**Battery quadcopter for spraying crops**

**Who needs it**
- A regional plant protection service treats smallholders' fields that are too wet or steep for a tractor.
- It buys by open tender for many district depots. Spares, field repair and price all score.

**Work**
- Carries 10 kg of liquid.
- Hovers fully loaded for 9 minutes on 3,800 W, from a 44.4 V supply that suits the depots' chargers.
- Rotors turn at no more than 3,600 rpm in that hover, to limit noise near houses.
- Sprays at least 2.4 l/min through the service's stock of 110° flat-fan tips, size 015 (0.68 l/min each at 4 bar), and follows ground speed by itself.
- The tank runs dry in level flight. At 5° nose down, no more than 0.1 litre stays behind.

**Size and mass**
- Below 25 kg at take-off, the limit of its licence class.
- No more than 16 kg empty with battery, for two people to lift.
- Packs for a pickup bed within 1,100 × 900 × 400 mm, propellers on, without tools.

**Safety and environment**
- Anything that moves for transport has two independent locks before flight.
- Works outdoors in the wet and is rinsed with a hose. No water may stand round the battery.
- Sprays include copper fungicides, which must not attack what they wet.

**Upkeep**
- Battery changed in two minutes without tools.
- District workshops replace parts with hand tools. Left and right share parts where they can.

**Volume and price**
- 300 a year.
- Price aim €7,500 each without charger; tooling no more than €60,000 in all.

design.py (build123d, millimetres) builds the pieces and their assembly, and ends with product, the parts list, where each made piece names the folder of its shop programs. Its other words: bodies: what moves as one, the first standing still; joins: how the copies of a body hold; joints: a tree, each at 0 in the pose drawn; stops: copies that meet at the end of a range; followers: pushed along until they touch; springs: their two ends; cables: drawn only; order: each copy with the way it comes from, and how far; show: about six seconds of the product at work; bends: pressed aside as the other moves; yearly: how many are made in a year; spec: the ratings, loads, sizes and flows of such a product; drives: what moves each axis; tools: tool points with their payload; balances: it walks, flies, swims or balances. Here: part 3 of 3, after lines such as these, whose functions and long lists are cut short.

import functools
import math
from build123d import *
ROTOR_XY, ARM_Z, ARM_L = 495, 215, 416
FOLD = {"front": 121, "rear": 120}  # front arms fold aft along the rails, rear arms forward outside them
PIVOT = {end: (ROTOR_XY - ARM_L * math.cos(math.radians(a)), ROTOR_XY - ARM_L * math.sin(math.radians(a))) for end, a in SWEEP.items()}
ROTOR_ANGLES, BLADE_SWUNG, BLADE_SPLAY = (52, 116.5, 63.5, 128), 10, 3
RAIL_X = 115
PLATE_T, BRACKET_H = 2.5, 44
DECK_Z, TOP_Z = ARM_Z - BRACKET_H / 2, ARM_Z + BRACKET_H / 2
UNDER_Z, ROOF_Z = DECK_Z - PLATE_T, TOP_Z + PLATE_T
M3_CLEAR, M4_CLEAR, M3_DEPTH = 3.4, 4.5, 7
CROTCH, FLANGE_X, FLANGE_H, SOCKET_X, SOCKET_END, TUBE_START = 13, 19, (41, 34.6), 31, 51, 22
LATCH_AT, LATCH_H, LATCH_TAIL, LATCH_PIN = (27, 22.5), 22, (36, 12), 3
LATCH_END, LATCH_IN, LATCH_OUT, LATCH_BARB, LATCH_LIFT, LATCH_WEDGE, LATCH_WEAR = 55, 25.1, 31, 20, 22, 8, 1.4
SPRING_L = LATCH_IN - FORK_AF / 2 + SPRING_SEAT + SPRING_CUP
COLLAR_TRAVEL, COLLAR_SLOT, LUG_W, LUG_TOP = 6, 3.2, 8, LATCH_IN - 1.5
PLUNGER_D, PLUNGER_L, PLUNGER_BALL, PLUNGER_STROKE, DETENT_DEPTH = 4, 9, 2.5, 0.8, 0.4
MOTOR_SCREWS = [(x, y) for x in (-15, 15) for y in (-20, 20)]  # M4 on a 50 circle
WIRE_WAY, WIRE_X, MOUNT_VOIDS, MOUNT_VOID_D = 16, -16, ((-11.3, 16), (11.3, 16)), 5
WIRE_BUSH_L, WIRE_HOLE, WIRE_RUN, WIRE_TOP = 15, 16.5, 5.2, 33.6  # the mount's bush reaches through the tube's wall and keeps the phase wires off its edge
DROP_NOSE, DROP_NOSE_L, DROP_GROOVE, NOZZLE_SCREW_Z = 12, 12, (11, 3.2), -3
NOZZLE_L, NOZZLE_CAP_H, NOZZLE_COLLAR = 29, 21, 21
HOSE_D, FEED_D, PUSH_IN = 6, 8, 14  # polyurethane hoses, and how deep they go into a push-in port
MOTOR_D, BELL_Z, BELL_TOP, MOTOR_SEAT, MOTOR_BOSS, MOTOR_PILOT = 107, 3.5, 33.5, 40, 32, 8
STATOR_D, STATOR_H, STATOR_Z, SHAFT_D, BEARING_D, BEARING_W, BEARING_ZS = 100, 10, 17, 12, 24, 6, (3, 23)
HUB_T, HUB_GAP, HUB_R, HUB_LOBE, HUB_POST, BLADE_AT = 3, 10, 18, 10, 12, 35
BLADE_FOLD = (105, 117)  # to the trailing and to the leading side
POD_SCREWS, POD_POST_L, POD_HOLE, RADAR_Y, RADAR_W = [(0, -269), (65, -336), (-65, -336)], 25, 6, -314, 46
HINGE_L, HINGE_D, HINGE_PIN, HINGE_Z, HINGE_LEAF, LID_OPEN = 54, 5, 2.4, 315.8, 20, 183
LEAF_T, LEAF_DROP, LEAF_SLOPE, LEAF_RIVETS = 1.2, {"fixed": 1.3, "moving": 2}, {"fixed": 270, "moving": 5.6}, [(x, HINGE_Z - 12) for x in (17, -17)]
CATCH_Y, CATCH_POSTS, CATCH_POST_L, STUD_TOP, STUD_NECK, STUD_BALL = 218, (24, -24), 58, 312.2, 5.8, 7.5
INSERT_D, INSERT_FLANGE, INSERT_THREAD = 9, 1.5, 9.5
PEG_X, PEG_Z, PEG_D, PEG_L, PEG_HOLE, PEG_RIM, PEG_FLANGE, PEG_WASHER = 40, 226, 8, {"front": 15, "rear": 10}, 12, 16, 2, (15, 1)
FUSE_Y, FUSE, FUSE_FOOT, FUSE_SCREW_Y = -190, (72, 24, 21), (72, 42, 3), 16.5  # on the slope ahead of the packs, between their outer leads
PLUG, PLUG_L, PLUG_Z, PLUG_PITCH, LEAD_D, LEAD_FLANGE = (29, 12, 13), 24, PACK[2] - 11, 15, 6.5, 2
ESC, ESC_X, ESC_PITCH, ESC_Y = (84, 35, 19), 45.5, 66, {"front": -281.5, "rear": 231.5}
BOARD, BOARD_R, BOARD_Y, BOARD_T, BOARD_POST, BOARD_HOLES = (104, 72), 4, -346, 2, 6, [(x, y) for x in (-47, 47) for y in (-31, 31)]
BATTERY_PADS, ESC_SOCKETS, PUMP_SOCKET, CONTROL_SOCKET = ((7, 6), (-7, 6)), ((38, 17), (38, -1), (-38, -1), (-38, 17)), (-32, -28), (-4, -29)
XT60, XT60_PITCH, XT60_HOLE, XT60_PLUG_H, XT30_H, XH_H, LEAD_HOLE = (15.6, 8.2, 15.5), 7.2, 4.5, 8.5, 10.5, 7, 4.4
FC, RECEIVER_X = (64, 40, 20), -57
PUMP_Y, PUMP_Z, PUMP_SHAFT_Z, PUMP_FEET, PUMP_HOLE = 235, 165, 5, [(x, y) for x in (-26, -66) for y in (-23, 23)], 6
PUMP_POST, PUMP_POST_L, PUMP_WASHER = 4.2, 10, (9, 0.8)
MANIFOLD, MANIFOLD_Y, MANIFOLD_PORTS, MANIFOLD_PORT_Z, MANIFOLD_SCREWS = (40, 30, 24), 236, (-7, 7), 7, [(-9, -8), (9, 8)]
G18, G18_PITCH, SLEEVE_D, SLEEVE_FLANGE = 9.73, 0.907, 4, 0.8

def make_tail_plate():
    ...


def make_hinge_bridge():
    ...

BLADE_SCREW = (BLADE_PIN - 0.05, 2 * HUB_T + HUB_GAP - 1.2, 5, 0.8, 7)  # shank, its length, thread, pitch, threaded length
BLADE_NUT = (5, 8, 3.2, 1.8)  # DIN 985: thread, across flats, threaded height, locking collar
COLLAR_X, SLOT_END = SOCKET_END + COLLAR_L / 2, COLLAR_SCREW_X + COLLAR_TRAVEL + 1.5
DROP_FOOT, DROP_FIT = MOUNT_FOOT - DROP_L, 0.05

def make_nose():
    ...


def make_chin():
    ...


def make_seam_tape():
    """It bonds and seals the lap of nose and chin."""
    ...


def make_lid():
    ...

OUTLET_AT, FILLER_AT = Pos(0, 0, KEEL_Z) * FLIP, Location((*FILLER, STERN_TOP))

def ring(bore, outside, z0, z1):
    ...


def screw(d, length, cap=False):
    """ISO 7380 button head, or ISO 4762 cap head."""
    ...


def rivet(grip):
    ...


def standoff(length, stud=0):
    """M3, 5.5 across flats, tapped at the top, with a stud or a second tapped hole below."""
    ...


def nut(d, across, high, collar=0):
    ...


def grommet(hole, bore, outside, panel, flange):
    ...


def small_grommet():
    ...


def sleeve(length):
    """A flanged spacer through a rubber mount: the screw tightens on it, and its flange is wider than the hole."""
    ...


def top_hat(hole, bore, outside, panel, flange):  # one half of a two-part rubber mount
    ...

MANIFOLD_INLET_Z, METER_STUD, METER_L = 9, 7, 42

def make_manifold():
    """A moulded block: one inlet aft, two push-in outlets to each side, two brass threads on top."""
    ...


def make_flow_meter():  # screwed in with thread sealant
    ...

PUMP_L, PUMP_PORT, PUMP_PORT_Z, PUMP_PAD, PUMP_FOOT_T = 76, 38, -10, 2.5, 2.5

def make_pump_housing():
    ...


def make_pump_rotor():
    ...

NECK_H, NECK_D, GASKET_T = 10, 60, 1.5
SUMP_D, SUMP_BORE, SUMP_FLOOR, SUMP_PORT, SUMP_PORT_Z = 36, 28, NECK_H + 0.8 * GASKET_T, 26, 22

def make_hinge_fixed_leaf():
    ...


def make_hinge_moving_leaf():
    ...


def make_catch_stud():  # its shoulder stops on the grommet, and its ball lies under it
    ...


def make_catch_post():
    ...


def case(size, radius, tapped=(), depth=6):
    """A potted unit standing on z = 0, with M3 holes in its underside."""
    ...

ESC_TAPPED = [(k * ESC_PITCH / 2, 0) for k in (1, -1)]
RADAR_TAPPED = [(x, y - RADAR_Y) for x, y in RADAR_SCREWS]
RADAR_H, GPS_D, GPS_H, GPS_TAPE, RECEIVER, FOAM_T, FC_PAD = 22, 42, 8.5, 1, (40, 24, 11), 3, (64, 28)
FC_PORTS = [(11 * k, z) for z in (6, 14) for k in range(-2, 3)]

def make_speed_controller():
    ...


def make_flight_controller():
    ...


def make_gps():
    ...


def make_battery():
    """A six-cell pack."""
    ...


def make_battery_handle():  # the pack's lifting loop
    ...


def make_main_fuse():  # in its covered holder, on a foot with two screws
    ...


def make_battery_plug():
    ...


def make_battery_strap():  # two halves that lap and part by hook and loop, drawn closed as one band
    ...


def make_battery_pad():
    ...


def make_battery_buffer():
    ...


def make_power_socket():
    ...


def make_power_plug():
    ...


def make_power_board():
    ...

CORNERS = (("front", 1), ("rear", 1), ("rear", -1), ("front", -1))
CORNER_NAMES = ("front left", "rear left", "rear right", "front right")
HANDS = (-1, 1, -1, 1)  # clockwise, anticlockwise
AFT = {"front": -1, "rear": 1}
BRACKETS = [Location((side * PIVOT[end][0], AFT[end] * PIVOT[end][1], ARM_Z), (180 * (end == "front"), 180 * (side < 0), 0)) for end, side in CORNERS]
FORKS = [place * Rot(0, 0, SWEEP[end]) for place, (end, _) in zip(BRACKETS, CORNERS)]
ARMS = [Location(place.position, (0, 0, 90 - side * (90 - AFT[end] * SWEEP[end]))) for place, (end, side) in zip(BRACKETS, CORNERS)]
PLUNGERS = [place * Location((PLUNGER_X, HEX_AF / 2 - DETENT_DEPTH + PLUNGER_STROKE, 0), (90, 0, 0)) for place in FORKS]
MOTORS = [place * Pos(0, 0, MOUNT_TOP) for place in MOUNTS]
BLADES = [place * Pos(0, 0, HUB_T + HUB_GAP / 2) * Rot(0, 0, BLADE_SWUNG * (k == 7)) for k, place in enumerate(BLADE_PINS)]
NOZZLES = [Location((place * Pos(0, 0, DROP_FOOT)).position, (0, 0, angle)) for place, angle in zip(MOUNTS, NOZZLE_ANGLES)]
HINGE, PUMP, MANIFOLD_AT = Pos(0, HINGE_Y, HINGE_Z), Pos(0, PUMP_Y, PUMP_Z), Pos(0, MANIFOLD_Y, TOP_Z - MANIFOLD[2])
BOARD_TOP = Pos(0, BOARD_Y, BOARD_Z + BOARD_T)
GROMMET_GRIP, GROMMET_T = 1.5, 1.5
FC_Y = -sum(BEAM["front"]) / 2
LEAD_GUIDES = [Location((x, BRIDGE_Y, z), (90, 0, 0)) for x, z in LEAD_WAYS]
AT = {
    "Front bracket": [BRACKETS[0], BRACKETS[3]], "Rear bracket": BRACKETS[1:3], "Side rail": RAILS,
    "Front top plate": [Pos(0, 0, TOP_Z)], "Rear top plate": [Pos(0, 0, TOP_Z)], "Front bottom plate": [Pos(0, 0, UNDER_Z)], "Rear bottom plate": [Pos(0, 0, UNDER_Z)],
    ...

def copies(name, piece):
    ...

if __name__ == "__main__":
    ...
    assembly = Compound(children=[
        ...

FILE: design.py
        *copies("Peg screw", screw(4, 25, cap=True)),  # Peg screw
        *copies("Rear peg", ring(4.2, PEG_D, 0, PEG_L["rear"])),  # Rear peg
        *copies("Peg washer", ring(4.3, PEG_WASHER[0], 0, PEG_WASHER[1])),  # Peg washer
        *copies("Tank screw", screw(4, 20)),  # Tank screw
        *copies("Strap screw", screw(4, 10)),  # Strap screw
        *copies("Main fuse", make_main_fuse()),  # Main fuse
        *copies("Fuse screw", screw(4, 10)),  # Fuse screw
        *copies("Pump housing", make_pump_housing()),  # Pump housing
        *copies("Pump rotor", make_pump_rotor()),  # Pump rotor
        *copies("Pump mount", top_hat(PUMP_HOLE, PUMP_POST, 10, PUMP_FOOT_T, PUMP_PAD)),  # Pump mount
        *copies("Pump post", ring(3, PUMP_POST, 0, PUMP_POST_L)),  # Pump post
        *copies("Pump washer", ring(3.2, PUMP_WASHER[0], 0, PUMP_WASHER[1])),  # Pump washer
        *copies("Pump screw", screw(3, 8)),  # Pump screw
        *copies("Manifold", make_manifold()),  # Manifold
        *copies("Manifold screw", screw(3, 8)),  # Manifold screw
        *copies("Flow meter", make_flow_meter()),  # Flow meter
        *copies("Speed controller", make_speed_controller()),  # Speed controller
        *copies("Unit screw", screw(3, 8)),  # Unit screw
        *copies("Power board", make_power_board()),  # Power board
        *copies("Power socket", make_power_socket()),  # Power socket
        *copies("Power plug", make_power_plug()),  # Power plug
        *copies("Board post", standoff(BOARD_POST, 6)),  # Board post
        *copies("Board nut", nut(3, 5.5, 2.4)),  # Board nut
        *copies("Board screw", screw(3, 6)),  # Board screw
        *copies("Controller pad", case((*FC_PAD, FOAM_T), 4)),  # Controller pad
        *copies("Flight controller", make_flight_controller()),  # Flight controller
        *copies("Radio receiver", case(RECEIVER, 2)),  # Radio receiver
        *copies("GPS pad", ring(0, GPS_D - 12, 0, GPS_TAPE)),  # GPS pad
        *copies("GPS and compass", make_gps()),  # GPS and compass
        *copies("Radar altimeter", case((RADAR_W - 2, RADAR_W - 2, RADAR_H), 5, RADAR_TAPPED)),  # Radar altimeter
        *copies("Battery pad", make_battery_pad()),  # Battery pad
        *copies("Battery buffer", make_battery_buffer()),  # Battery buffer
        *copies("Battery", make_battery()),  # Battery
        *copies("Battery handle", make_battery_handle()),  # Battery handle
        *copies("Battery plug", make_battery_plug()),  # Battery plug
        *copies("Battery strap", make_battery_strap()),  # Battery strap
        *copies("Nose", make_nose()),  # Nose
        *copies("Chin", make_chin()),  # Chin
        *copies("Seam tape", make_seam_tape()),  # Seam tape
        *copies("Lid", make_lid()),  # Lid
        *copies("Hinge bridge", make_hinge_bridge()),  # Hinge bridge
        *copies("Bridge screw", screw(4, 10)),  # Bridge screw
        *copies("Hinge rivet", rivet(LEAF_T + PLATE_T)),  # Hinge rivet
        *copies("Lead grommet", small_grommet()),  # Lead grommet
        *copies("Hinge fixed leaf", make_hinge_fixed_leaf()),  # Hinge fixed leaf
        *copies("Hinge moving leaf", make_hinge_moving_leaf()),  # Hinge moving leaf
        *copies("Pod post", standoff(POD_POST_L)),  # Pod post
        *copies("Pod grommet", grommet(POD_HOLE, SLEEVE_D, 9, GROMMET_GRIP, GROMMET_T)),  # Pod grommet
        *copies("Pod sleeve", sleeve(2 * GROMMET_T + GROMMET_GRIP)),  # Pod sleeve
        *copies("Pod screw", screw(3, 12)),  # Pod screw
        *copies("Catch post", make_catch_post()),  # Catch post
        *copies("Catch screw", screw(4, 10)),  # Catch screw
        *copies("Tail plate", make_tail_plate()),  # Tail plate
        *copies("Catch grommet", small_grommet()),  # Catch grommet
        *copies("Catch stud", make_catch_stud()),  # Catch stud
    ])


# ---------------------------------------------------------------- product
def point(place, x=0, y=0, z=0):
    return [round(v, 3) for v in (place * Pos(x, y, z)).position]


def way(place, x=0, y=0, z=1):
    return [round(b - a, 5) for a, b in zip(place.position, (place * Pos(x, y, z)).position)]


def named(name, numbers=None):
    return [f"{name}-{k + 1}" for k in (range(len(AT[name])) if numbers is None else numbers)]


def share(name, corner):
    """The copies of a piece that belong to one of the four corners."""
    each = len(AT[name]) // 4
    return named(name, range(corner * each, (corner + 1) * each))


def bracket_of(corner):
    return ("Front bracket-1", "Rear bracket-1", "Rear bracket-2", "Front bracket-2")[corner]


def blade_of(k):
    return f"Blade {'CW' if HANDS[k // 2] < 0 else 'CCW'}-{k // 4 * 2 + k % 2 + 1}"


def made(name, material, finish, **more):
    return {name: {"folder": name.lower().replace(" ", "_"), "material": material, "finish": finish, **more}}


def bought(name, sold_as, material, finish, grams, **more):
    return {name: {"bought": sold_as, "material": material, "finish": finish, "grams": grams, **more}}


def standard(name, size, finish="black stainless steel"):
    return {name: {"bought": size, "finish": finish}}


def thread(d, pitch, z0, z1, male=False, at=((0, 0),)):
    return [{"male": male, "d": d, "pitch": pitch, "from": [x, y, z0], "to": [x, y, z1]} for x, y in at]


RED, BLACK, GREY, WHITE = "#8f1a20 anodised", "#38393b anodised", "#4d4e50 anodised", "#e9e9ea plastic"
AL, AL7, PROFILE = "aluminium 6061-T6", "aluminium 7075-T6", "aluminium 6063-T6"
PIN_STEEL = "stainless steel 420"  # bar as sold, hardened and tempered to 800 MPa
MOTOR = "brushless outrunner motor 10010, 135 KV, 44.4 V 60 A, sensorless"
NOZZLE = "flat fan spray nozzle 110-015 for a 12 mm lance, with 6 mm push-in port, screen, anti-drip valve and a quick cap that clamps the tip at any angle"  # green by ISO 10625: 0.68 l/min at 4 bar
PUMP_UNIT = "diaphragm pump with brushless motor, driver with servo-pulse speed input, and bypass valve set to 4.5 bar, 48 V 45 W, 3.5 l/min"
FILLER_UNIT = "spin-weld filler neck 60 mm, reaching 17 mm into the tank, with vented cap, gasket and basket"
SUMP_UNIT = "spin-weld sump neck 36 mm with drain cap, gasket, 50-mesh strainer and 8 mm push-in elbow"
PLUNGER = "ball plunger M4 x 9, slot, stainless, 4 to 9 N"
BATTERY = "lithium polymer battery 22.2 V 16 Ah 15 C, with protection, thermistor and lifting loop; two in series"
SMALL_GROMMET = "rubber grommet for a 10 mm hole, 10 x 6, 2.5 mm panel"
HINGE_UNIT = "flap hinge 54 x 40 x 1.2, stainless, opens 280 degrees"
RIVET = "blind rivet 3.2 x 8, dome, aluminium, grip 3.5 to 5"

# Every screw and set screw that goes into metal gets medium thread lock; the blade nuts lock themselves.
PIECES = {
    **made("Front bracket", AL, RED), **made("Rear bracket", AL, RED), **made("Side rail", PROFILE, BLACK),
    **made("Front top plate", AL, BLACK), **made("Rear top plate", AL, BLACK), **made("Front bottom plate", AL, BLACK), **made("Rear bottom plate", AL, BLACK),
    **made("Beam web", AL, BLACK), **made("Tail plate", AL, BLACK), **made("Skid", AL, BLACK), **made("Skid clamp", AL, RED),
    **made("Arm fork", AL, BLACK), **made("Arm latch", AL7, RED), **made("Latch spring", "stainless steel 304", "stainless steel"), **made("Arm collar", PROFILE, RED), **made("Arm tube", PROFILE, BLACK),
    **made("Fold pin", PIN_STEEL, "stainless steel"), **made("Blade pin", PIN_STEEL, "stainless steel"), **made("Hinge bridge", "aluminium 5052-H32", BLACK),
    **made("Motor mount", PROFILE, RED), **made("Arm plug", AL, GREY), **made("Drop tube", AL, GREY),
    **made("Hub plate", AL7, GREY), **made("Hub cover", AL7, GREY),
    **made("Blade CW", "PA6-GF30", "#3f4548 plastic"), **made("Blade CCW", "PA6-GF30", "#3f4548 plastic"),
    **made("Tank", "HDPE", "#dededf plastic"),
    **made("Nose", "ASA", WHITE), **made("Chin", "ASA", WHITE), **made("Lid", "ASA", WHITE),
    **made("Power board", "FR4", "green"), **made("Battery pad", "foam", "black foam"), **made("Battery buffer", "foam", "black foam"),
    **standard("Plate screw, thread lock", "ISO7380 M4x8"), **standard("Clamp screw", "ISO4762 M4x25"), **standard("Mount screw", "ISO7380 M3x8"), **standard("Motor screw", "ISO4762 M4x12"),
    **standard("Hub screw", "ISO7380 M4x25"), **standard("Tank screw", "ISO7380 M4x20"), **standard("Pump screw", "ISO7380 M3x8"), **standard("Unit screw", "ISO7380 M3x8"),
    **standard("Board screw", "ISO7380 M3x6"), **standard("Pod screw", "ISO7380 M3x12"), **standard("Catch screw", "ISO7380 M4x10"),
    **standard("Board nut", "ISO4032 M3", "stainless steel"), **standard("Bridge screw", "ISO7380 M4x10"), **standard("Strap screw", "ISO7380 M4x10"), **standard("Fuse screw", "ISO7380 M4x10"),
    **standard("Web screw", "ISO7380 M3x8"), **standard("Manifold screw", "ISO7380 M3x8"), **standard("Drop screw", "ISO7380 M3x12"), **standard("Peg screw", "ISO4762 M4x25"),
    **standard("Collar screw", "ISO4026 M3x5"), **standard("Nozzle screw", "ISO4026 M3x5"), **standard("Pump post", "STANDOFF M3x10", "stainless steel"),
    **standard("Fold clip", "DIN6799 6", "stainless steel"), **standard("Latch clip", "DIN6799 2.3", "stainless steel"),
    **bought("Plate pin", "slotted spring pin ISO 8752 4 x 8, heavy duty, stainless", "stainless spring steel 301", "black stainless steel", 0.5, flexible=True),
    **bought("Disc spring", "disc spring DIN 2093 B, 16 x 8.2 x 0.6, 410 N, stainless", "stainless spring steel 301", "stainless steel", 0.7, flexible=True),
    **bought("Fold lining", "friction washer 10.2 x 21 x 1, moulded brake lining", "phenolic friction lining", "dark brown plastic", 0.5),
    **bought("Plunger body", PLUNGER, "stainless steel 303", "stainless steel", 0.67, threads=thread(PLUNGER_D, 0.7, -PLUNGER_L, 0, True)), **bought("Plunger ball", PLUNGER, "hardened stainless steel 420", "stainless steel", 0.06),
    **bought("Fold post", "hardened dowel pin 6 m6 x 45, stainless, ISO 8734 C1", "hardened stainless steel 420", "stainless steel", 9.8),
    **bought("Latch pin", "headed hinge pin 3 x 35 with a groove for a clip, stainless", "stainless steel 303", "stainless steel", 2),
    **bought("Rail rivet", RIVET, "aluminium", BLACK, 0.3, set=True), **bought("Fork rivet", RIVET, "aluminium", BLACK, 0.3, set=True), **bought("Hinge rivet", RIVET, "aluminium", BLACK, 0.3, set=True),
    **bought("Fold bush", "wrapped composite bush 8 x 10 x 5", "mild steel strip with sintered bronze and PTFE lining", "tin-plated steel", 1.1),
    **bought("Cable bush", "nylon cable bush for a 16 mm hole, 15 long", "PA6", "black plastic", 0.6),
    **bought("Nozzle body", NOZZLE, "acetal", "white plastic", 9, threads=[{"male": False, "d": 3, "pitch": 0.5, "from": [0, NOZZLE_COLLAR / 2, NOZZLE_SCREW_Z], "to": [0, DROP_NOSE / 2, NOZZLE_SCREW_Z]}]),
    **bought("Nozzle cap", NOZZLE, "PP", "#3fbb63 plastic", 8), **bought("Nozzle tip", NOZZLE, "acetal", "#3fbb63 plastic", 2),
    **bought("Motor base", MOTOR, "aluminium 7075", BLACK, 55, threads=thread(4, 0.7, 0, 9, at=MOTOR_SCREWS)), **bought("Motor stator", MOTOR, "copper on silicon steel", "copper", 275),
    **bought("Motor bearing", MOTOR, "bearing steel", "steel", 11), **bought("Motor magnets", MOTOR, "neodymium", "nickel", 50),
    **bought("Motor bell", MOTOR, "aluminium and steel", GREY, 150, threads=thread(4, 0.7, MOTOR_SEAT, MOTOR_SEAT - 10, at=[(0, HUB_POST), (0, -HUB_POST)])),
    **bought("Hub post", "aluminium round spacer M4 x 10, plain, outside 7", "aluminium", BLACK, 0.7), **bought("Blade washer", "ptfe washer 6.2 x 18 x 0.5", "PTFE", "black plastic", 0.25),
    **bought("Blade nut", "low nylon-insert lock nut DIN 985 M5, stainless", "stainless steel 304", "black stainless steel", 1.2, threads=thread(BLADE_NUT[0], BLADE_SCREW[3], 0, BLADE_NUT[2])),
    **bought("Blade bush", "knurled brass bush for moulding in, 6 x 16 x 9", "brass", "black brass", 13.2),
    **bought("Tank insert", "blind spin-weld boss M4", "HDPE", "#dededf plastic", 2, threads=thread(4, 0.7, INSERT_FLANGE, -INSERT_THREAD)),
    **bought("Tank outlet", SUMP_UNIT, "HDPE", "#dededf plastic", 6, threads=thread(SUMP_D, 3, 1.5, NECK_H, True)), **bought("Sump gasket", SUMP_UNIT, "rubber FKM", "black rubber", 1),
    **bought("Sump cap", SUMP_UNIT, "PP", "#dededf plastic", 11, threads=thread(SUMP_D, 3, 2, NECK_H + 1)), **bought("Sump strainer", SUMP_UNIT, "stainless steel 316", "stainless steel", 6),
    **bought("Peg bush", "top-hat rubber bush for a 12 mm hole, bore 8", "rubber EPDM", "black rubber", 0.57),
    **bought("Front peg", "aluminium round spacer M4 x 15, plain, outside 8", "aluminium", BLACK, 1.5), **bought("Rear peg", "aluminium round spacer M4 x 10, plain, outside 8", "aluminium", BLACK, 1),
    **bought("Peg washer", "penny washer M4, 15 x 1, stainless", "stainless steel 304", "stainless steel", 1.3),
    **bought("Filler neck", FILLER_UNIT, "HDPE", "#dededf plastic", 15, threads=thread(NECK_D, 3, 1.5, NECK_H, True)), **bought("Filler gasket", FILLER_UNIT, "rubber FKM", "black rubber", 2),
    **bought("Filler cap", FILLER_UNIT, "PP", "black plastic", 12, threads=thread(NECK_D, 3, 2, NECK_H + 1)), **bought("Filler basket", FILLER_UNIT, "PP", "white plastic", 5),
    **bought("Pump housing", PUMP_UNIT, "PA6-GF30 and aluminium", "black plastic", 260), **bought("Pump rotor", PUMP_UNIT, "steel", "steel", 70),

    **bought("Pump mount", "top-hat rubber bush for a 6 mm hole, bore 4", "rubber EPDM", "black rubber", 0.25), **bought("Pod grommet", "rubber grommet for a 6 mm hole, 6 x 4, 1.5 mm panel", "rubber EPDM", "black rubber", 0.23, flexible=True),
    **bought("Pump washer", "large washer ISO7093 M3, 9 x 0.8, stainless", "stainless steel 304", "stainless steel", 0.35), **bought("Pod sleeve", "flanged spacer for grommets M3, 4 x 4.5, flange 9", "stainless steel 304", "stainless steel", 0.5),
    **bought("Lead grommet", SMALL_GROMMET, "rubber EPDM", "black rubber", 0.75, flexible=True), **bought("Catch grommet", SMALL_GROMMET, "rubber EPDM", "black rubber", 0.75, flexible=True),
    **bought("Manifold", "push-in distributor, G1/8 inlet, four 6 mm outlets, 10 bar", "acetal", "black plastic", 34,
             threads=[*thread(3, 0.5, MANIFOLD[2], MANIFOLD[2] - M3_DEPTH, at=MANIFOLD_SCREWS),
                      {"male": False, "d": G18, "pitch": G18_PITCH, "from": [0, MANIFOLD[1] / 2, MANIFOLD_INLET_Z], "to": [0, MANIFOLD[1] / 2 - METER_STUD - 1, MANIFOLD_INLET_Z]}]),
    **bought("Flow meter", "turbine flow meter 0.3 to 6 l/min, Hall sensor 5 V, G1/8", "acetal", "white plastic", 30, threads=thread(G18, G18_PITCH, 0, -METER_STUD, True)),
    **bought("Speed controller", "brushless speed controller 80 A, 6 to 12 cells, potted, sensorless", "aluminium", GREY, 105, threads=thread(3, 0.5, 0, 6, at=ESC_TAPPED)),
    **bought("Power socket", "XT60 socket for boards, keyed, 60 A", "PA6", "yellow plastic", 4), **bought("Power plug", "XT60 plug, keyed, 60 A", "PA6", "yellow plastic", 4),
    **bought("Board post", "male-female hexagon standoff M3 x 6 + 6, 5.5 across flats, stainless", "stainless steel 303", "stainless steel", 1.2, threads=[*thread(3, 0.5, BOARD_POST, 1), *thread(3, 0.5, 0, -6, True)]),
    **bought("Pod post", "hexagon standoff M3 x 25, female-female, aluminium", "aluminium", BLACK, 1.4, threads=[*thread(3, 0.5, POD_POST_L, POD_POST_L - 10), *thread(3, 0.5, 0, 10)]),
    **bought("Flight controller", "crop-spraying flight controller 12 V 3 W, with gyros, accelerometers and barometer", "aluminium", GREY, 70),
    **bought("Controller pad", "self-adhesive damping foam 64 x 28 x 3", "foam", "black foam", 2), **bought("Radio receiver", "2.4 GHz radio receiver 5 V, self-adhesive", "ABS", "black plastic", 14),
    **bought("GPS and compass", "satellite receiver with compass 5 V", "ABS", "black plastic", 22), **bought("GPS pad", "double-sided foam pad 30 x 1", "foam", "black foam", 0.3),
    **bought("Radar altimeter", "radar altimeter 24 GHz, 5 V 1.5 W", "ABS", "#d8d4c8 plastic", 45, threads=thread(3, 0.5, 0, 6, at=RADAR_TAPPED)),
    **bought("Battery", BATTERY, "lithium polymer", "#26282b plastic", 1930), **bought("Battery handle", BATTERY, "fabric", "black fabric", 2),
    **bought("Battery plug", "QS8-S anti-spark plug, keyed, 110 A, 300 A peak", "PA6", "black plastic", 18), **bought("Battery strap", "hook-and-loop battery strap 20 mm with eyelets", "fabric", "black fabric", 6),
    **bought("Main fuse", "bolt-down fuse 250 A, 70 V, in a covered holder", "PA6", "black plastic", 80),
    **bought("Hinge fixed leaf", HINGE_UNIT, "stainless steel 304", "#b9b4aa stainless steel", 14), **bought("Hinge moving leaf", HINGE_UNIT, "stainless steel 304", "#b9b4aa stainless steel", 12),
    **bought("Seam tape", "double-sided acrylic foam tape 6 mm wide", "foam", "white foam", 3),
    **bought("Catch post", "aluminium round spacer M4 x 58, threaded, outside 10", "aluminium", BLACK, 10.5, threads=[*thread(4, 0.7, 0, 12), *thread(4, 0.7, CATCH_POST_L, CATCH_POST_L - 12)]),
    **bought("Catch stud", "self-adhesive nylon ball stud for a 6 mm grommet, pulls out at 15 N", "PA6", "black plastic", 1.5),
}

ON_ARM = ("Arm fork", "Fold pin", "Fold clip", "Disc spring", "Latch pin", "Latch clip", "Latch spring", "Arm tube", "Fork rivet", "Motor mount", "Arm plug", "Mount screw", "Cable bush", "Drop tube", "Drop screw",
          "Nozzle body", "Nozzle screw", "Nozzle cap", "Nozzle tip", "Motor base", "Motor stator", "Motor bearing", "Motor screw")
ON_COLLAR = ("Arm collar", "Collar screw", "Plunger body")
ON_ROTOR = ("Motor bell", "Motor magnets", "Hub plate", "Hub cover", "Hub post", "Hub screw", "Blade pin", "Blade nut", "Blade washer")
BODIES = {"frame": named("Rear bottom plate"), "lid": ["Lid-1", "Hinge moving leaf-1", "Catch stud-1"], "pump shaft": named("Pump rotor")}
JOINS = [["Seam tape-1", "Chin-1", "glue"], ["Nose-1", "Seam tape-1", "glue"], ["Hinge moving leaf-1", "Lid-1", "glue"], ["Catch stud-1", "Lid-1", "glue"],
         ["GPS pad-1", "Tail plate-1", "glue"], ["GPS and compass-1", "GPS pad-1", "glue"], *([loop, pack, "glue"] for loop, pack in zip(named("Battery handle"), named("Battery"))),
         *([boss, "Tank-1", "weld"] for boss in (*named("Tank insert"), "Tank outlet-1", "Filler neck-1")),
         *([buffer, pad, "glue"] for buffer, pad in zip(named("Battery buffer"), named("Battery pad"))), *([post, "Rear bottom plate-1", "press"] for post in named("Pump post")),
         *([pin, bracket_of((0, 3, 1, 2)[k // 4]), "press"] for k, pin in enumerate(named("Plate pin"))), *([bush, f"Beam web-{k // 4 + 1}", "glue"] for k, bush in enumerate(named("Peg bush"))),
         ["Controller pad-1", "Front top plate-1", "glue"], ["Flight controller-1", "Controller pad-1", "glue"], ["Radio receiver-1", "Front top plate-1", "glue"],
         *([plug, socket, "press"] for plug, socket in zip(named("Battery plug") + named("Power plug"), named("Battery") + named("Power socket"))),  # sprung contacts, parted by hand
         *([socket, "Power board-1", "solder"] for socket in named("Power socket"))]
JOINTS = [{"name": "lid", "type": "hinge", "on": "frame", "moves": "lid", "at": point(HINGE), "axis": [1, 0, 0], "range": [0, LID_OPEN], "holds_by": "hand"},  # a flap; its stud keeps it shut
          {"name": "pump", "type": "hinge", "on": "frame", "moves": "pump shaft", "at": point(PUMP, -PUMP_L / 2, 0, PUMP_SHAFT_Z), "axis": [1, 0, 0]}]
STOPS = [{"joint": "lid", "at": 0, "between": ["Catch stud-1", "Catch grommet-1"]}, {"joint": "lid", "at": LID_OPEN, "between": ["Lid-1", "Nose-1"]}]  # formed walls are thicker than drawn and meet 4 degrees sooner
DRIVES = [{"joint": "pump", "by": ["Pump housing-1", "Pump rotor-1"], "rated": 0.1, "peak": 0.2, "speed": 3000 * 6}]
SPRINGS, FOLLOWERS = [], []


def parked(k):
    """A propeller ready for folding: both blades point away from the fold, the front ones splayed to pass the tank."""
    heading = ARMS[k].orientation.Z - CORNERS[k][1] * BLADE_SPLAY * (CORNERS[k][0] == "front")
    turn = (heading - ROTOR_ANGLES[k]) % 180 - 90
    swings = [(heading - ROTOR_ANGLES[k] - turn - 180 * j + 180) % 360 - 180 - BLADE_SWUNG * (2 * k + j == 7) for j in (0, 1)]
    return {f"{CORNER_NAMES[k]} rotor": round(HANDS[k] * turn, 1), **{f"{CORNER_NAMES[k]} blade {j + 1}": round(swing) for j, swing in enumerate(swings)}}


for k, (corner, (end, side)) in enumerate(zip(CORNER_NAMES, CORNERS)):
    arm, latch, collar, detent, rotor, n = *(f"{corner} {link}" for link in ("arm", "latch", "collar", "detent", "rotor")), k + 1
    BODIES.update({body: [c for name in names for c in share(name, k)] for body, names in ((arm, ON_ARM), (latch, ["Arm latch"]), (collar, ON_COLLAR), (detent, ["Plunger ball"]), (rotor, ON_ROTOR))})
    JOINS += [[f"Side rail-{1 + (side < 0)}", bracket_of(k), "glue"], [f"Fold post-{n}", bracket_of(k), "press"], *([bush, bracket_of(k), "press"] for bush in share("Fold bush", k)),
              [f"Fold lining-{n}", bracket_of(k), "glue"], [f"Skid-{1 + (side < 0)}", f"Skid clamp-{n}", "clamp"],
              *([bush, f"{seat}-{n}", "glue"] for bush, seat in zip(share("Cable bush", k), ("Arm fork", "Motor mount"))), *([pin, f"Arm fork-{n}", "press"] for pin in share("Fold pin", k)),
              [f"Arm tube-{n}", f"Arm fork-{n}", "glue"], [f"Arm tube-{n}", f"Motor mount-{n}", "glue"]]  # fork and mount cure in one jig, which squares the motor's table to the fold
    JOINTS += [{"name": f"{corner} fold", "type": "hinge", "on": "frame", "moves": arm, "at": point(FORKS[k]), "axis": way(FORKS[k], z=-1), "range": [0, FOLD[end]],
                "after": {collar: COLLAR_TRAVEL, latch: LATCH_LIFT, **parked(k), **parked(k ^ 1)}, "holds_by": [f"Arm latch-{n}", f"Fold post-{n}"]},
               {"name": latch, "type": "hinge", "on": arm, "moves": latch, "at": point(FORKS[k], *LATCH_AT), "axis": way(FORKS[k], z=-1), "range": [0, LATCH_LIFT], "after": {collar: COLLAR_TRAVEL}},
               {"name": collar, "type": "slide", "on": arm, "moves": collar, "at": point(FORKS[k], COLLAR_X), "axis": way(FORKS[k], 1, 0, 0), "range": [0, COLLAR_TRAVEL], "holds_by": [f"Plunger ball-{n}", f"Arm tube-{n}"]},
               {"name": detent, "type": "slide", "on": collar, "moves": detent, "at": point(PLUNGERS[k]), "axis": way(PLUNGERS[k], z=-1), "range": [0, PLUNGER_STROKE]},
               {"name": rotor, "type": "hinge", "on": arm, "moves": rotor, "at": point(MOTORS[k], z=STATOR_Z), "axis": [0, 0, HANDS[k]]}]
    STOPS += [{"joint": f"{corner} fold", "at": 0, "between": [f"Arm fork-{n}", f"Fold post-{n}"]}, {"joint": f"{corner} fold", "at": FOLD[end], "between": [f"Arm fork-{n}", bracket_of(k)]},
              {"joint": latch, "at": 0, "between": [f"Arm latch-{n}", f"Fold post-{n}"]}, {"joint": latch, "at": LATCH_LIFT, "between": [f"Arm latch-{n}", f"Arm fork-{n}"]},
              {"joint": collar, "at": 0, "between": [f"Arm collar-{n}", f"Arm fork-{n}"]}, {"joint": collar, "at": COLLAR_TRAVEL, "between": [f"Collar screw-{n}", f"Arm tube-{n}"]}]
    FOLLOWERS.append({"joint": detent, "between": [f"Plunger ball-{n}", f"Arm tube-{n}"], "toward": -1})
    SPRINGS.append({"copy": f"Latch spring-{n}", "from": [arm, point(AT["Latch spring"][k])], "to": [latch, point(AT["Latch spring"][k], z=SPRING_L)]})
    DRIVES.append({"joint": rotor, "by": [f"Motor stator-{n}", f"Motor bell-{n}"], "rated": 2.6, "peak": 4.2, "speed": 5000 * 6})
    for j in (2 * k, 2 * k + 1):
        name, swung = f"{corner} blade {j % 2 + 1}", BLADE_SWUNG * (j == 7)
        BODIES[name] = [blade_of(j), f"Blade bush-{j + 1}"]
        JOINS.append([blade_of(j), f"Blade bush-{j + 1}", "overmould"])
        JOINTS.append({"name": name, "type": "hinge", "on": rotor, "moves": name, "at": point(BLADES[j]), "axis": [0, 0, 1], "range": sorted(HANDS[k] * a - swung for a in (-BLADE_FOLD[0], BLADE_FOLD[1])),
                       "holds_by": [f"Blade washer-{2 * j + 1}", blade_of(j)]})


def put(names, direction=(0, 0, 1), travel=60):
    return {"put": [names] if isinstance(names, str) else list(names), "from": list(direction), "travel": travel}


def axial(names, travel=30, sign=1):
    """Pieces that go in along their own z, one step for each direction."""
    ways = {}
    for name in names:
        piece, _, number = name.rpartition("-")
        ways.setdefault(tuple(way(AT[piece][int(number) - 1], z=sign)), []).append(name)
    return [put(group, direction, travel) for direction, group in ways.items()]


def clip_on(name):
    """An E-clip goes on with its mouth ahead."""
    piece, _, number = name.rpartition("-")
    return put(name, way(AT[piece][int(number) - 1], -1, 0, 0), 20)


def bracket_steps(k):
    return {"group": f"{CORNER_NAMES[k]} root", "steps": [{"put": [bracket_of(k)]}, *axial(share("Fold post", k), 50), *axial(share("Fold bush", k), 10),
                                                        {"put": share("Fold lining", k), "path": [[0, 0, 3], way(BRACKETS[k], 40, 0, 0)]}]}


def arm_steps(k):
    n, out, aside = k + 1, way(ARMS[k], 1, 0, 0), way(FORKS[k], 0, 1, 0)
    motor = [c for name in ("Motor base", "Motor stator", "Motor bearing", "Motor magnets", "Motor bell") for c in share(name, k)]
    return [{"group": f"arm {n}", "steps": [{"put": [f"Arm fork-{n}"]}, *axial(share("Cable bush", k)[:1], 45), put(f"Arm tube-{n}", out, 40), *axial(share("Fork rivet", k), 15),
                                            put(f"Arm collar-{n}", out, 390), *axial(share("Collar screw", k), 10), put([f"Plunger body-{n}", f"Plunger ball-{n}"], aside, 15),
                                            put(f"Motor mount-{n}", out, 55), put(f"Arm plug-{n}", out, 45), *axial(share("Cable bush", k)[1:]), put(motor), *axial(share("Motor screw", k)), *axial(share("Mount screw", k), 15),
                                            put(f"Drop tube-{n}", DOWNWARD, 30), *axial(share("Drop screw", k), 15), put([f"Nozzle {part}-{n}" for part in ("body", "cap", "tip")], DOWNWARD, 20), *axial(share("Nozzle screw", k), 10)]},
            put(f"@arm {n}", out, 50), *(put(disc, DOWNWARD, 10) for disc in share("Disc spring", k)), *axial(share("Fold pin", k), 20), *map(clip_on, share("Fold clip", k)),
            put(f"Latch spring-{n}", aside, 20), put(f"Arm latch-{n}", aside, 20), *axial(share("Latch pin", k), 40), clip_on(f"Latch clip-{n}")]


def hub_steps(k):
    n, washers = k + 1, share("Blade washer", k)
    blades = [{"group": f"blade {j + 1}", "steps": [{"put": [f"Blade bush-{j + 1}"]}, put(blade_of(j), travel=25)]} for j in (2 * k, 2 * k + 1)]  # as they leave the mould
    return [*blades,
            {"group": f"propeller {n}", "steps": [{"put": [f"Hub plate-{n}"]}, put(washers[::2] + share("Hub post", k)), put("@" + blade["group"] for blade in blades), put(washers[1::2]), put(f"Hub cover-{n}"),
                                                  *axial(share("Blade pin", k)), *axial(share("Blade nut", k))]},
            put(f"@propeller {n}"), *axial(share("Hub screw", k), 35)]


DOWNWARD = (0, 0, -1)
ORDER = [
    *(bracket_steps(k) for k in range(4)),
    {"put": ["Rear bottom plate-1"]}, put(named("Pump post"), travel=15), put(["@rear left root", "@rear right root"]), *axial(named("Plate screw, thread lock", (12, 13))),
    put(named("Side rail"), (0, -1, 0), 30), put(["@front left root", "@front right root"], (0, -1, 0), 40), *axial(named("Rail rivet"), 15),
    put("Front bottom plate-1", DOWNWARD), *axial(named("Plate screw, thread lock", (10, 11))),
    put(named("Beam web")), *axial(named("Peg bush"), 5), *axial(named("Web screw")[1::2], 15), put(named("Speed controller")), *axial(named("Unit screw", range(8)), 15),
    {"group": "pump", "steps": [{"put": ["Pump housing-1", "Pump rotor-1"]}, *axial(named("Pump mount"), 10)]},
    put("@pump", DOWNWARD), *axial(named("Pump washer"), 10), *axial(named("Pump screw"), 15),
    put(["Radar altimeter-1", *named("Pod post")], DOWNWARD), *axial(named("Unit screw")[8:], 15),
    {"group": "board", "steps": [{"put": ["Power board-1"]}, put(named("Power socket"))]},
    put(named("Board post")), *axial(named("Board nut"), 15), put("@board"), *axial(named("Board screw"), 15),
    {"group": "manifold", "steps": [{"put": ["Manifold-1"]}, *axial(named("Flow meter"), 15)]},
    {"group": "rear top", "steps": [{"put": ["Rear top plate-1"]}, put(named("Catch post")), *axial(named("Catch screw")[:2], 15), put("@manifold", DOWNWARD), *axial(named("Manifold screw"), 15)]},
    put("@rear top"), put("Front top plate-1"), *axial(named("Plate screw, thread lock", range(10)) + named("Web screw")[::2], 15), *axial(named("Plate pin"), 15),
    put(["Controller pad-1", "Radio receiver-1"]), put("Flight controller-1"),
    {"group": "bridge", "steps": [{"put": ["Hinge bridge-1"]}, put(["Hinge fixed leaf-1", "Hinge moving leaf-1"], (0, 1, 0), 20), *axial(named("Hinge rivet"), 15)]},
    *(step for k in range(4) for step in arm_steps(k)),
    *({"group": f"skid {k + 1}", "steps": [{"put": [f"Skid-{k + 1}"]}, put(named("Skid clamp", (2 * k, 2 * k + 1)), (2 * k - 1, 0, 0), 30)]} for k in (0, 1)),
    put(["@skid 1", "@skid 2"], DOWNWARD), *axial(named("Clamp screw"), 35),
    {"group": "tank", "steps": [{"put": ["Tank-1"]}, *axial(named("Tank insert"), 20), put(["Tank outlet-1", "Sump gasket-1", "Sump cap-1", "Sump strainer-1"], DOWNWARD, 30),
                                put(["Filler neck-1", "Filler basket-1", "Filler gasket-1", "Filler cap-1"]), put(named("Battery pad")), put(named("Battery buffer")),
                                put("Main fuse-1"), *axial(named("Fuse screw"), 15)]},
    put("@tank", travel=210), *axial(named("Rear peg") + named("Front peg"), 20), *axial(named("Peg washer"), 10), *axial(named("Tank screw") + named("Peg screw"), 28), put(named("Power plug")),
    put("Tail plate-1"), *axial(named("Catch screw")[2:] + named("Catch grommet"), 15), put("GPS pad-1"), put("GPS and compass-1"),
    put("@bridge", travel=80), *axial(named("Bridge screw") + named("Lead grommet"), 15),
    *(put(pack, travel=80) for pack in zip(named("Battery"), named("Battery handle"))), put(named("Battery plug"), (0, -1, 0), 20), put(named("Battery strap")), *axial(named("Strap screw"), 15),
    {"group": "pod", "steps": [{"put": ["Chin-1"]}, put(named("Pod grommet"), DOWNWARD, 15), *axial(named("Pod sleeve"), 10), put("Seam tape-1", (0, -1, 0), 160), put("Nose-1", travel=30)]},
    put("@pod", (0, -1, 0), 200), *axial(named("Pod screw"), 20), put("Catch stud-1", travel=20), put("Lid-1"),
    *(step for k in range(4) for step in hub_steps(k)),
]

FREED = {**{name: angle for k in range(4) for name, angle in parked(k).items()}, **{f"{corner} latch": LATCH_LIFT for corner in CORNER_NAMES}}
UNLOCKED = {f"{corner} collar": COLLAR_TRAVEL for corner in CORNER_NAMES}
FOLDED = {end: {f"{end} {side} fold": angle - 3 * (end == "rear") for side in ("left", "right")} for end, angle in FOLD.items()}  # a rear arm ends against the folded front arm
SHOW = [{"move": UNLOCKED, "seconds": 0.2}, {"move": FREED, "seconds": 0.4}, {"move": FOLDED["front"], "seconds": 0.6}, {"move": {**FOLDED["rear"], "lid": 110}, "seconds": 0.6},
        {"move": dict.fromkeys([*FOLDED["rear"], "lid"], 0), "seconds": 0.6}, {"move": dict.fromkeys(FOLDED["front"], 0), "seconds": 0.6}, {"move": dict.fromkeys(FREED, 0), "seconds": 0.4},
        {"move": dict.fromkeys(UNLOCKED, 0), "seconds": 0.2}, {"move": {**{f"{corner} rotor": 2160 for corner in CORNER_NAMES}, "pump": 2160}, "seconds": 3.4, "steady": True}]


def cable(d, finish, corners, moving=None, beyond=()):
    """A lead or hose round its corners in the frame; beyond are its corners in a moving body, after the slack at the hinge."""
    through = []
    for body, run in (("frame", corners), (moving, beyond)):
        points = [Vector(*at) for at in run]
        legs = [b - a for a, b in zip(points, points[1:])]
        cuts = [0, *(BEND * d * math.tan(math.radians(a.get_angle(b)) / 2) for a, b in zip(legs, legs[1:])), 0]
        for at, leg, first, last in zip(points, legs, cuts, cuts[1:]):
            spans = [first, leg.length - last] if first + last < leg.length - 1 else [leg.length * first / (first + last)]
            through += [[body, [round(v, 1) for v in at + leg.normalized() * span], [round(v, 3) for v in leg.normalized()]] for span in spans]
    return {"d": d, "finish": finish, "through": through}


def in_arm(k, *corners):
    return f"{CORNER_NAMES[k]} arm", [point(ARMS[k], *at) for at in corners]


def fc_port(k, lead=14):
    """The last two corners of a lead that ends in one of the flight controller's sockets."""
    x, z = FC_PORTS[k]
    return [(x, FC_Y - FC[1] / 2 - lead, ROOF_Z + FOAM_T + z), (x, FC_Y - FC[1] / 2 + 3, ROOF_Z + FOAM_T + z)]


def in_rail(side, out, up):
    """Three corners from the deck through a front bracket and a rail into the rear bracket."""
    x, z = side * (RAIL_X + out), ARM_Z + up
    return [(x - side * 38, -301 - out, z), (x, -268 - out, z), (x, 239 + out, z)]


def arm_cables(k):
    """Three phase wires and a hose through one arm, and the supply and throttle leads of its speed controller."""
    (end, side), (px, py), top = CORNERS[k], PIVOT[CORNERS[k][0]], DECK_Z + ESC[2]
    y, aft, flat, outer, cables = ESC_Y[end], AFT[end], lambda x, y, z: (side * x, y, z), ESC_X + ESC[0] / 2, []
    level, apex = top - (4 if end == "front" else 9), ARM_L + WIRE_X + 1
    for across in (-4.2, 0, 4.2):
        start, slack = y + across * side + (9 if end == "rear" else 2.5), aft * (py + 6) + across * side
        rise = [flat(px - (58 if end == "rear" else 51), start, level), flat(px - 36, slack, ARM_Z + 3)]
        cables.append(cable(4, "black silicone", [flat(outer, start, level), *rise, flat(px - 22, slack, ARM_Z + 3)],
                            *in_arm(k, (CROTCH + 1, across, 2.5), (ARM_L - 170, across, 2.5), (ARM_L - 120, across, WIRE_RUN), (apex, across, WIRE_RUN), (apex, across, WIRE_TOP), (ARM_L - 38, across, WIRE_TOP))))
    port, port_y, port_z = MANIFOLD[0] / 2 - PUSH_IN, MANIFOLD_Y + MANIFOLD_PORTS[end == "front"], MANIFOLD_AT.position.Z + MANIFOLD_PORT_Z
    if end == "front":
        hose = [flat(84, port_y, top + 4.5), flat(RAIL_X - 1, port_y, ARM_Z - 4), flat(RAIL_X - 1, -py - 7, ARM_Z - 4), flat(px - 8, -py - 7, ARM_Z - 4)]
    else:
        hose = [flat(84, 234, ARM_Z + 11), flat(122, 234, ARM_Z + 11), flat(143, 232, ARM_Z - 3.5), flat(px - 22, 232, ARM_Z - 3.5)]
    cables.append(cable(HOSE_D, "clear plastic", [flat(port, port_y, port_z), flat(46, port_y, port_z), *hose],
                        *in_arm(k, (CROTCH + 3, 0, -3.5), (ARM_L - 110, 0, -3.5), (ARM_L - 65, 0, 0), (ARM_L, 0, 0), (ARM_L, 0, DROP_FOOT - DROP_NOSE_L - PUSH_IN))))
    face = y - ESC[1] / 2
    for pole, finish in ((1, "red silicone"), (-1, "black silicone")):
        x0, y0, z0 = point(AT["Power plug"][k], pole * XT60_PITCH / 2, 0, XT60_PLUG_H)
        if end == "front":
            run = [(x0, y0, z0 + 14), (x0 + side * 26, face - 15, z0 + 14), (x0 + side * 26, face - 14, top - 6), (x0 + side * 26, face, top - 6)]
        else:
            out = 2.2 * pole * side
            run = [(x0, y0, z0 + 17), flat(72 + out, y0 + 14, z0 + 12), *in_rail(side, out, 3.8), flat(outer, 239 + out, top - 3.5)]
        cables.append(cable(4, finish, [(x0, y0, z0), *run]))
    inner = ESC_X - ESC[0] / 2 + 7
    if end == "front":
        cables.append(cable(2.5, "white plastic", [flat(inner, face, top - 3), flat(inner, -308, top - 3), *fc_port(2 + side, 10)]))
    else:
        cables.append(cable(2.5, "white plastic", [*fc_port(7 + 2 * side)[::-1], flat(66, -312, ARM_Z + 30), *in_rail(side, 5.5, -0.5), flat(outer, 244.5, top - 3)]))
    return cables


def board_point(at, up=0):
    return point(BOARD_TOP, *at, up)


def plug_point(k, pole, lead=0):
    return point(AT["Battery plug"][k], pole * PLUG_PITCH / 2, -PLUG_L - lead, 0)


def battery_lead(k, pole, finish):
    """From a pack's outer pole to the power board, soldered to it on the bench. A tight grommet, slid along it into the bridge, keeps a pull off the joint."""
    guide = [point(LEAD_GUIDES[k], z=z) for z in (-60, 26)]
    return cable(LEAD_D, finish, [plug_point(k, pole), plug_point(k, pole, 40), *guide, board_point(BATTERY_PADS[k], 70), board_point(BATTERY_PADS[k])])


# Rails. 44.4 V: two 22.2 V 16 Ah packs in series, 85 A in a loaded hover and 240 A for seconds at full thrust. The anti-spark plugs are the main switch;
#   each pack has its own protection, and a 250 A fuse in the link between them blows only at a short.
#   It reaches the power board by two 8 AWG leads; from there an XT60 and two 12 AWG leads go to each 80 A speed controller. Three 12 AWG phase wires
#   plug into that, and run through the fold and the arm to bullet plugs on the short leads of its sensorless motor (30 A in a hover, 60 A at peak).
# 44.4 V, fused 3 A: the pump's own driver, 1 A, by an XT30 and a two-core lead through the right rail.
# 12 V 1 A from the board's fused step-down converter: the flight controller, by a four-core lead that also carries battery voltage.
# 5 V from the flight controller, with the signals: a servo pulse to each speed controller and to the pump's driver (through the right rail), flow meter (through the left rail),
#   GPS and compass (through the right rail), radar altimeter, radio receiver.
# The transmitter disarms the motors; there is no brake, encoder or stop button.
# Liquid: sump, strainer, pump, flow meter, manifold, and an unbroken hose through each arm into its nozzle; it wets no aluminium. The flight controller sets the pump's speed
#   from ground speed and flow meter: 1.7 l/min at 1.5 bar to 2.7 l/min at 4 bar, which is 78 % of full speed. Above 4.5 bar the pump's bypass opens.
# Leads and hoses
BEND, PUMP_END, METER_END = 3.3, point(PUMP, -PUMP_L, 0, PUMP_SHAFT_Z + 8), point(AT["Flow meter"][0], z=METER_L - 14)
CABLES = [
    *(lead for k in range(4) for lead in arm_cables(k)),
    battery_lead(0, 1, "red silicone"), battery_lead(1, -1, "black silicone"),
    *(cable(LEAD_D, "black silicone", [plug_point(k, pole), point(AT["Main fuse"][0], plug_point(k, pole)[0], FUSE[1] / 2, FUSE[2] / 2)]) for k, pole in ((0, -1), (1, 1))),  # the link between the packs
    cable(3.5, "black plastic", [board_point(PUMP_SOCKET, XT30_H), board_point(PUMP_SOCKET, 30), (-66, -350, ARM_Z + 10), *in_rail(-1, -3.5, 0), (-92, 237, ARM_Z - 2), (-92, 266, ARM_Z - 8), (-92, 266, PUMP_END[2]), (-92, PUMP_Y, PUMP_END[2]), PUMP_END]),
    cable(2.5, "white plastic", [*fc_port(7, 17)[::-1], (-62, -315, ARM_Z + 28), *in_rail(-1, 1, 0), (-96, 240, ARM_Z), (-96, 271, ARM_Z - 8), (-96, 271, PUMP_END[2] - 14), (-96, PUMP_Y, PUMP_END[2] - 14), (*PUMP_END[:2], PUMP_END[2] - 14)]),
    cable(2.5, "black plastic", [*fc_port(4, 10)[::-1], (62, -308, ARM_Z + 26), *in_rail(1, -3.5, 0), (90, 236, ARM_Z + 1), point(AT["Flow meter"][0], 45, 0, 15), point(AT["Flow meter"][0], 18, 0, 15)]),
    cable(3.5, "black plastic", [board_point(CONTROL_SOCKET, XH_H), board_point(CONTROL_SOCKET, 44), *fc_port(2, 20)]),
    cable(2.5, "black plastic", [*fc_port(8, 21)[::-1], (-64, -319, ARM_Z + 32), *in_rail(-1, -6, 3.5), (-70, 233, ARM_Z + 8), (-30, 257, ARM_Z + 9), (-30, 257, ROOF_Z + 8),
                                 point(AT["GPS and compass"][0], 0, 60, 3), point(AT["GPS and compass"][0], 0, GPS_D / 2, 3)]),
    cable(2.5, "black plastic", [(1 - RADAR_W / 2, -305.5, UNDER_Z - 10), (-32, -305.5, UNDER_Z - 10), (-32, -305.5, DECK_Z + 14), (-24, -308, ARM_Z + 10), *fc_port(0, 10)]),
    cable(2.5, "black plastic", [(RECEIVER_X + 8, FC_Y - RECEIVER[1] / 2, ROOF_Z + 6), (RECEIVER_X + 8, FC_Y - 42, ROOF_Z + 6), *fc_port(6, 22)]),
    cable(FEED_D, "clear plastic", [point(OUTLET_AT, 0, PUSH_IN - SUMP_PORT, SUMP_PORT_Z), point(OUTLET_AT, 0, -45, SUMP_PORT_Z), point(PUMP, 0, -90, PUMP_PORT_Z), point(PUMP, 0, 13 - PUMP_PORT, PUMP_PORT_Z)]),
    cable(FEED_D, "clear plastic", [point(PUMP, 0, PUMP_PORT - 13, PUMP_PORT_Z), (0, METER_END[1] + 41, PUMP_Z + PUMP_PORT_Z), (0, METER_END[1] + 41, METER_END[2]), METER_END]),
]

product = {
    "name": "Agricultural crop-spraying quadcopter drone", "yearly": 300, "balances": True,
    "pieces": PIECES, "bodies": BODIES, "joins": JOINS, "joints": JOINTS, "stops": STOPS, "springs": SPRINGS, "followers": FOLLOWERS, "bends": [["Catch grommet-1", "Catch stud-1"]],
    "drives": DRIVES, "order": ORDER, "show": SHOW,
    "tools": [{"on": "Tank-1", "at": [0, -30, ARM_Z], "payload_kg": 10}],
    "cables": CABLES,
    "spec": {"grams": 14500, "volts": 44.4, "watts": 3800, "run_hours": 0.15, "use": "outdoor, wet", "rpm": 3600,
             "loads": [{"on": "Motor base-2", "newtons": 120, "way": [0, 0, 1]}, {"on": "Tank-1", "newtons": 200, "way": [0, 0, -1]}],  # full thrust; the liquid at 2 g
             "flows": [{"of": "water", "bar": 4.5, "in": point(AT["Flow meter"][0], z=METER_L - 16), "out": point(MANIFOLD_AT, MANIFOLD[0] / 2 - 2, MANIFOLD_PORTS[0], MANIFOLD_PORT_Z), "bore": 2},
                       {"of": "water", "bar": 4.5, "in": point(NOZZLES[0], z=-DROP_NOSE_L - PUSH_IN - 2), "out": point(NOZZLES[0], z=-NOZZLE_L - 14), "bore": 2}]},
}
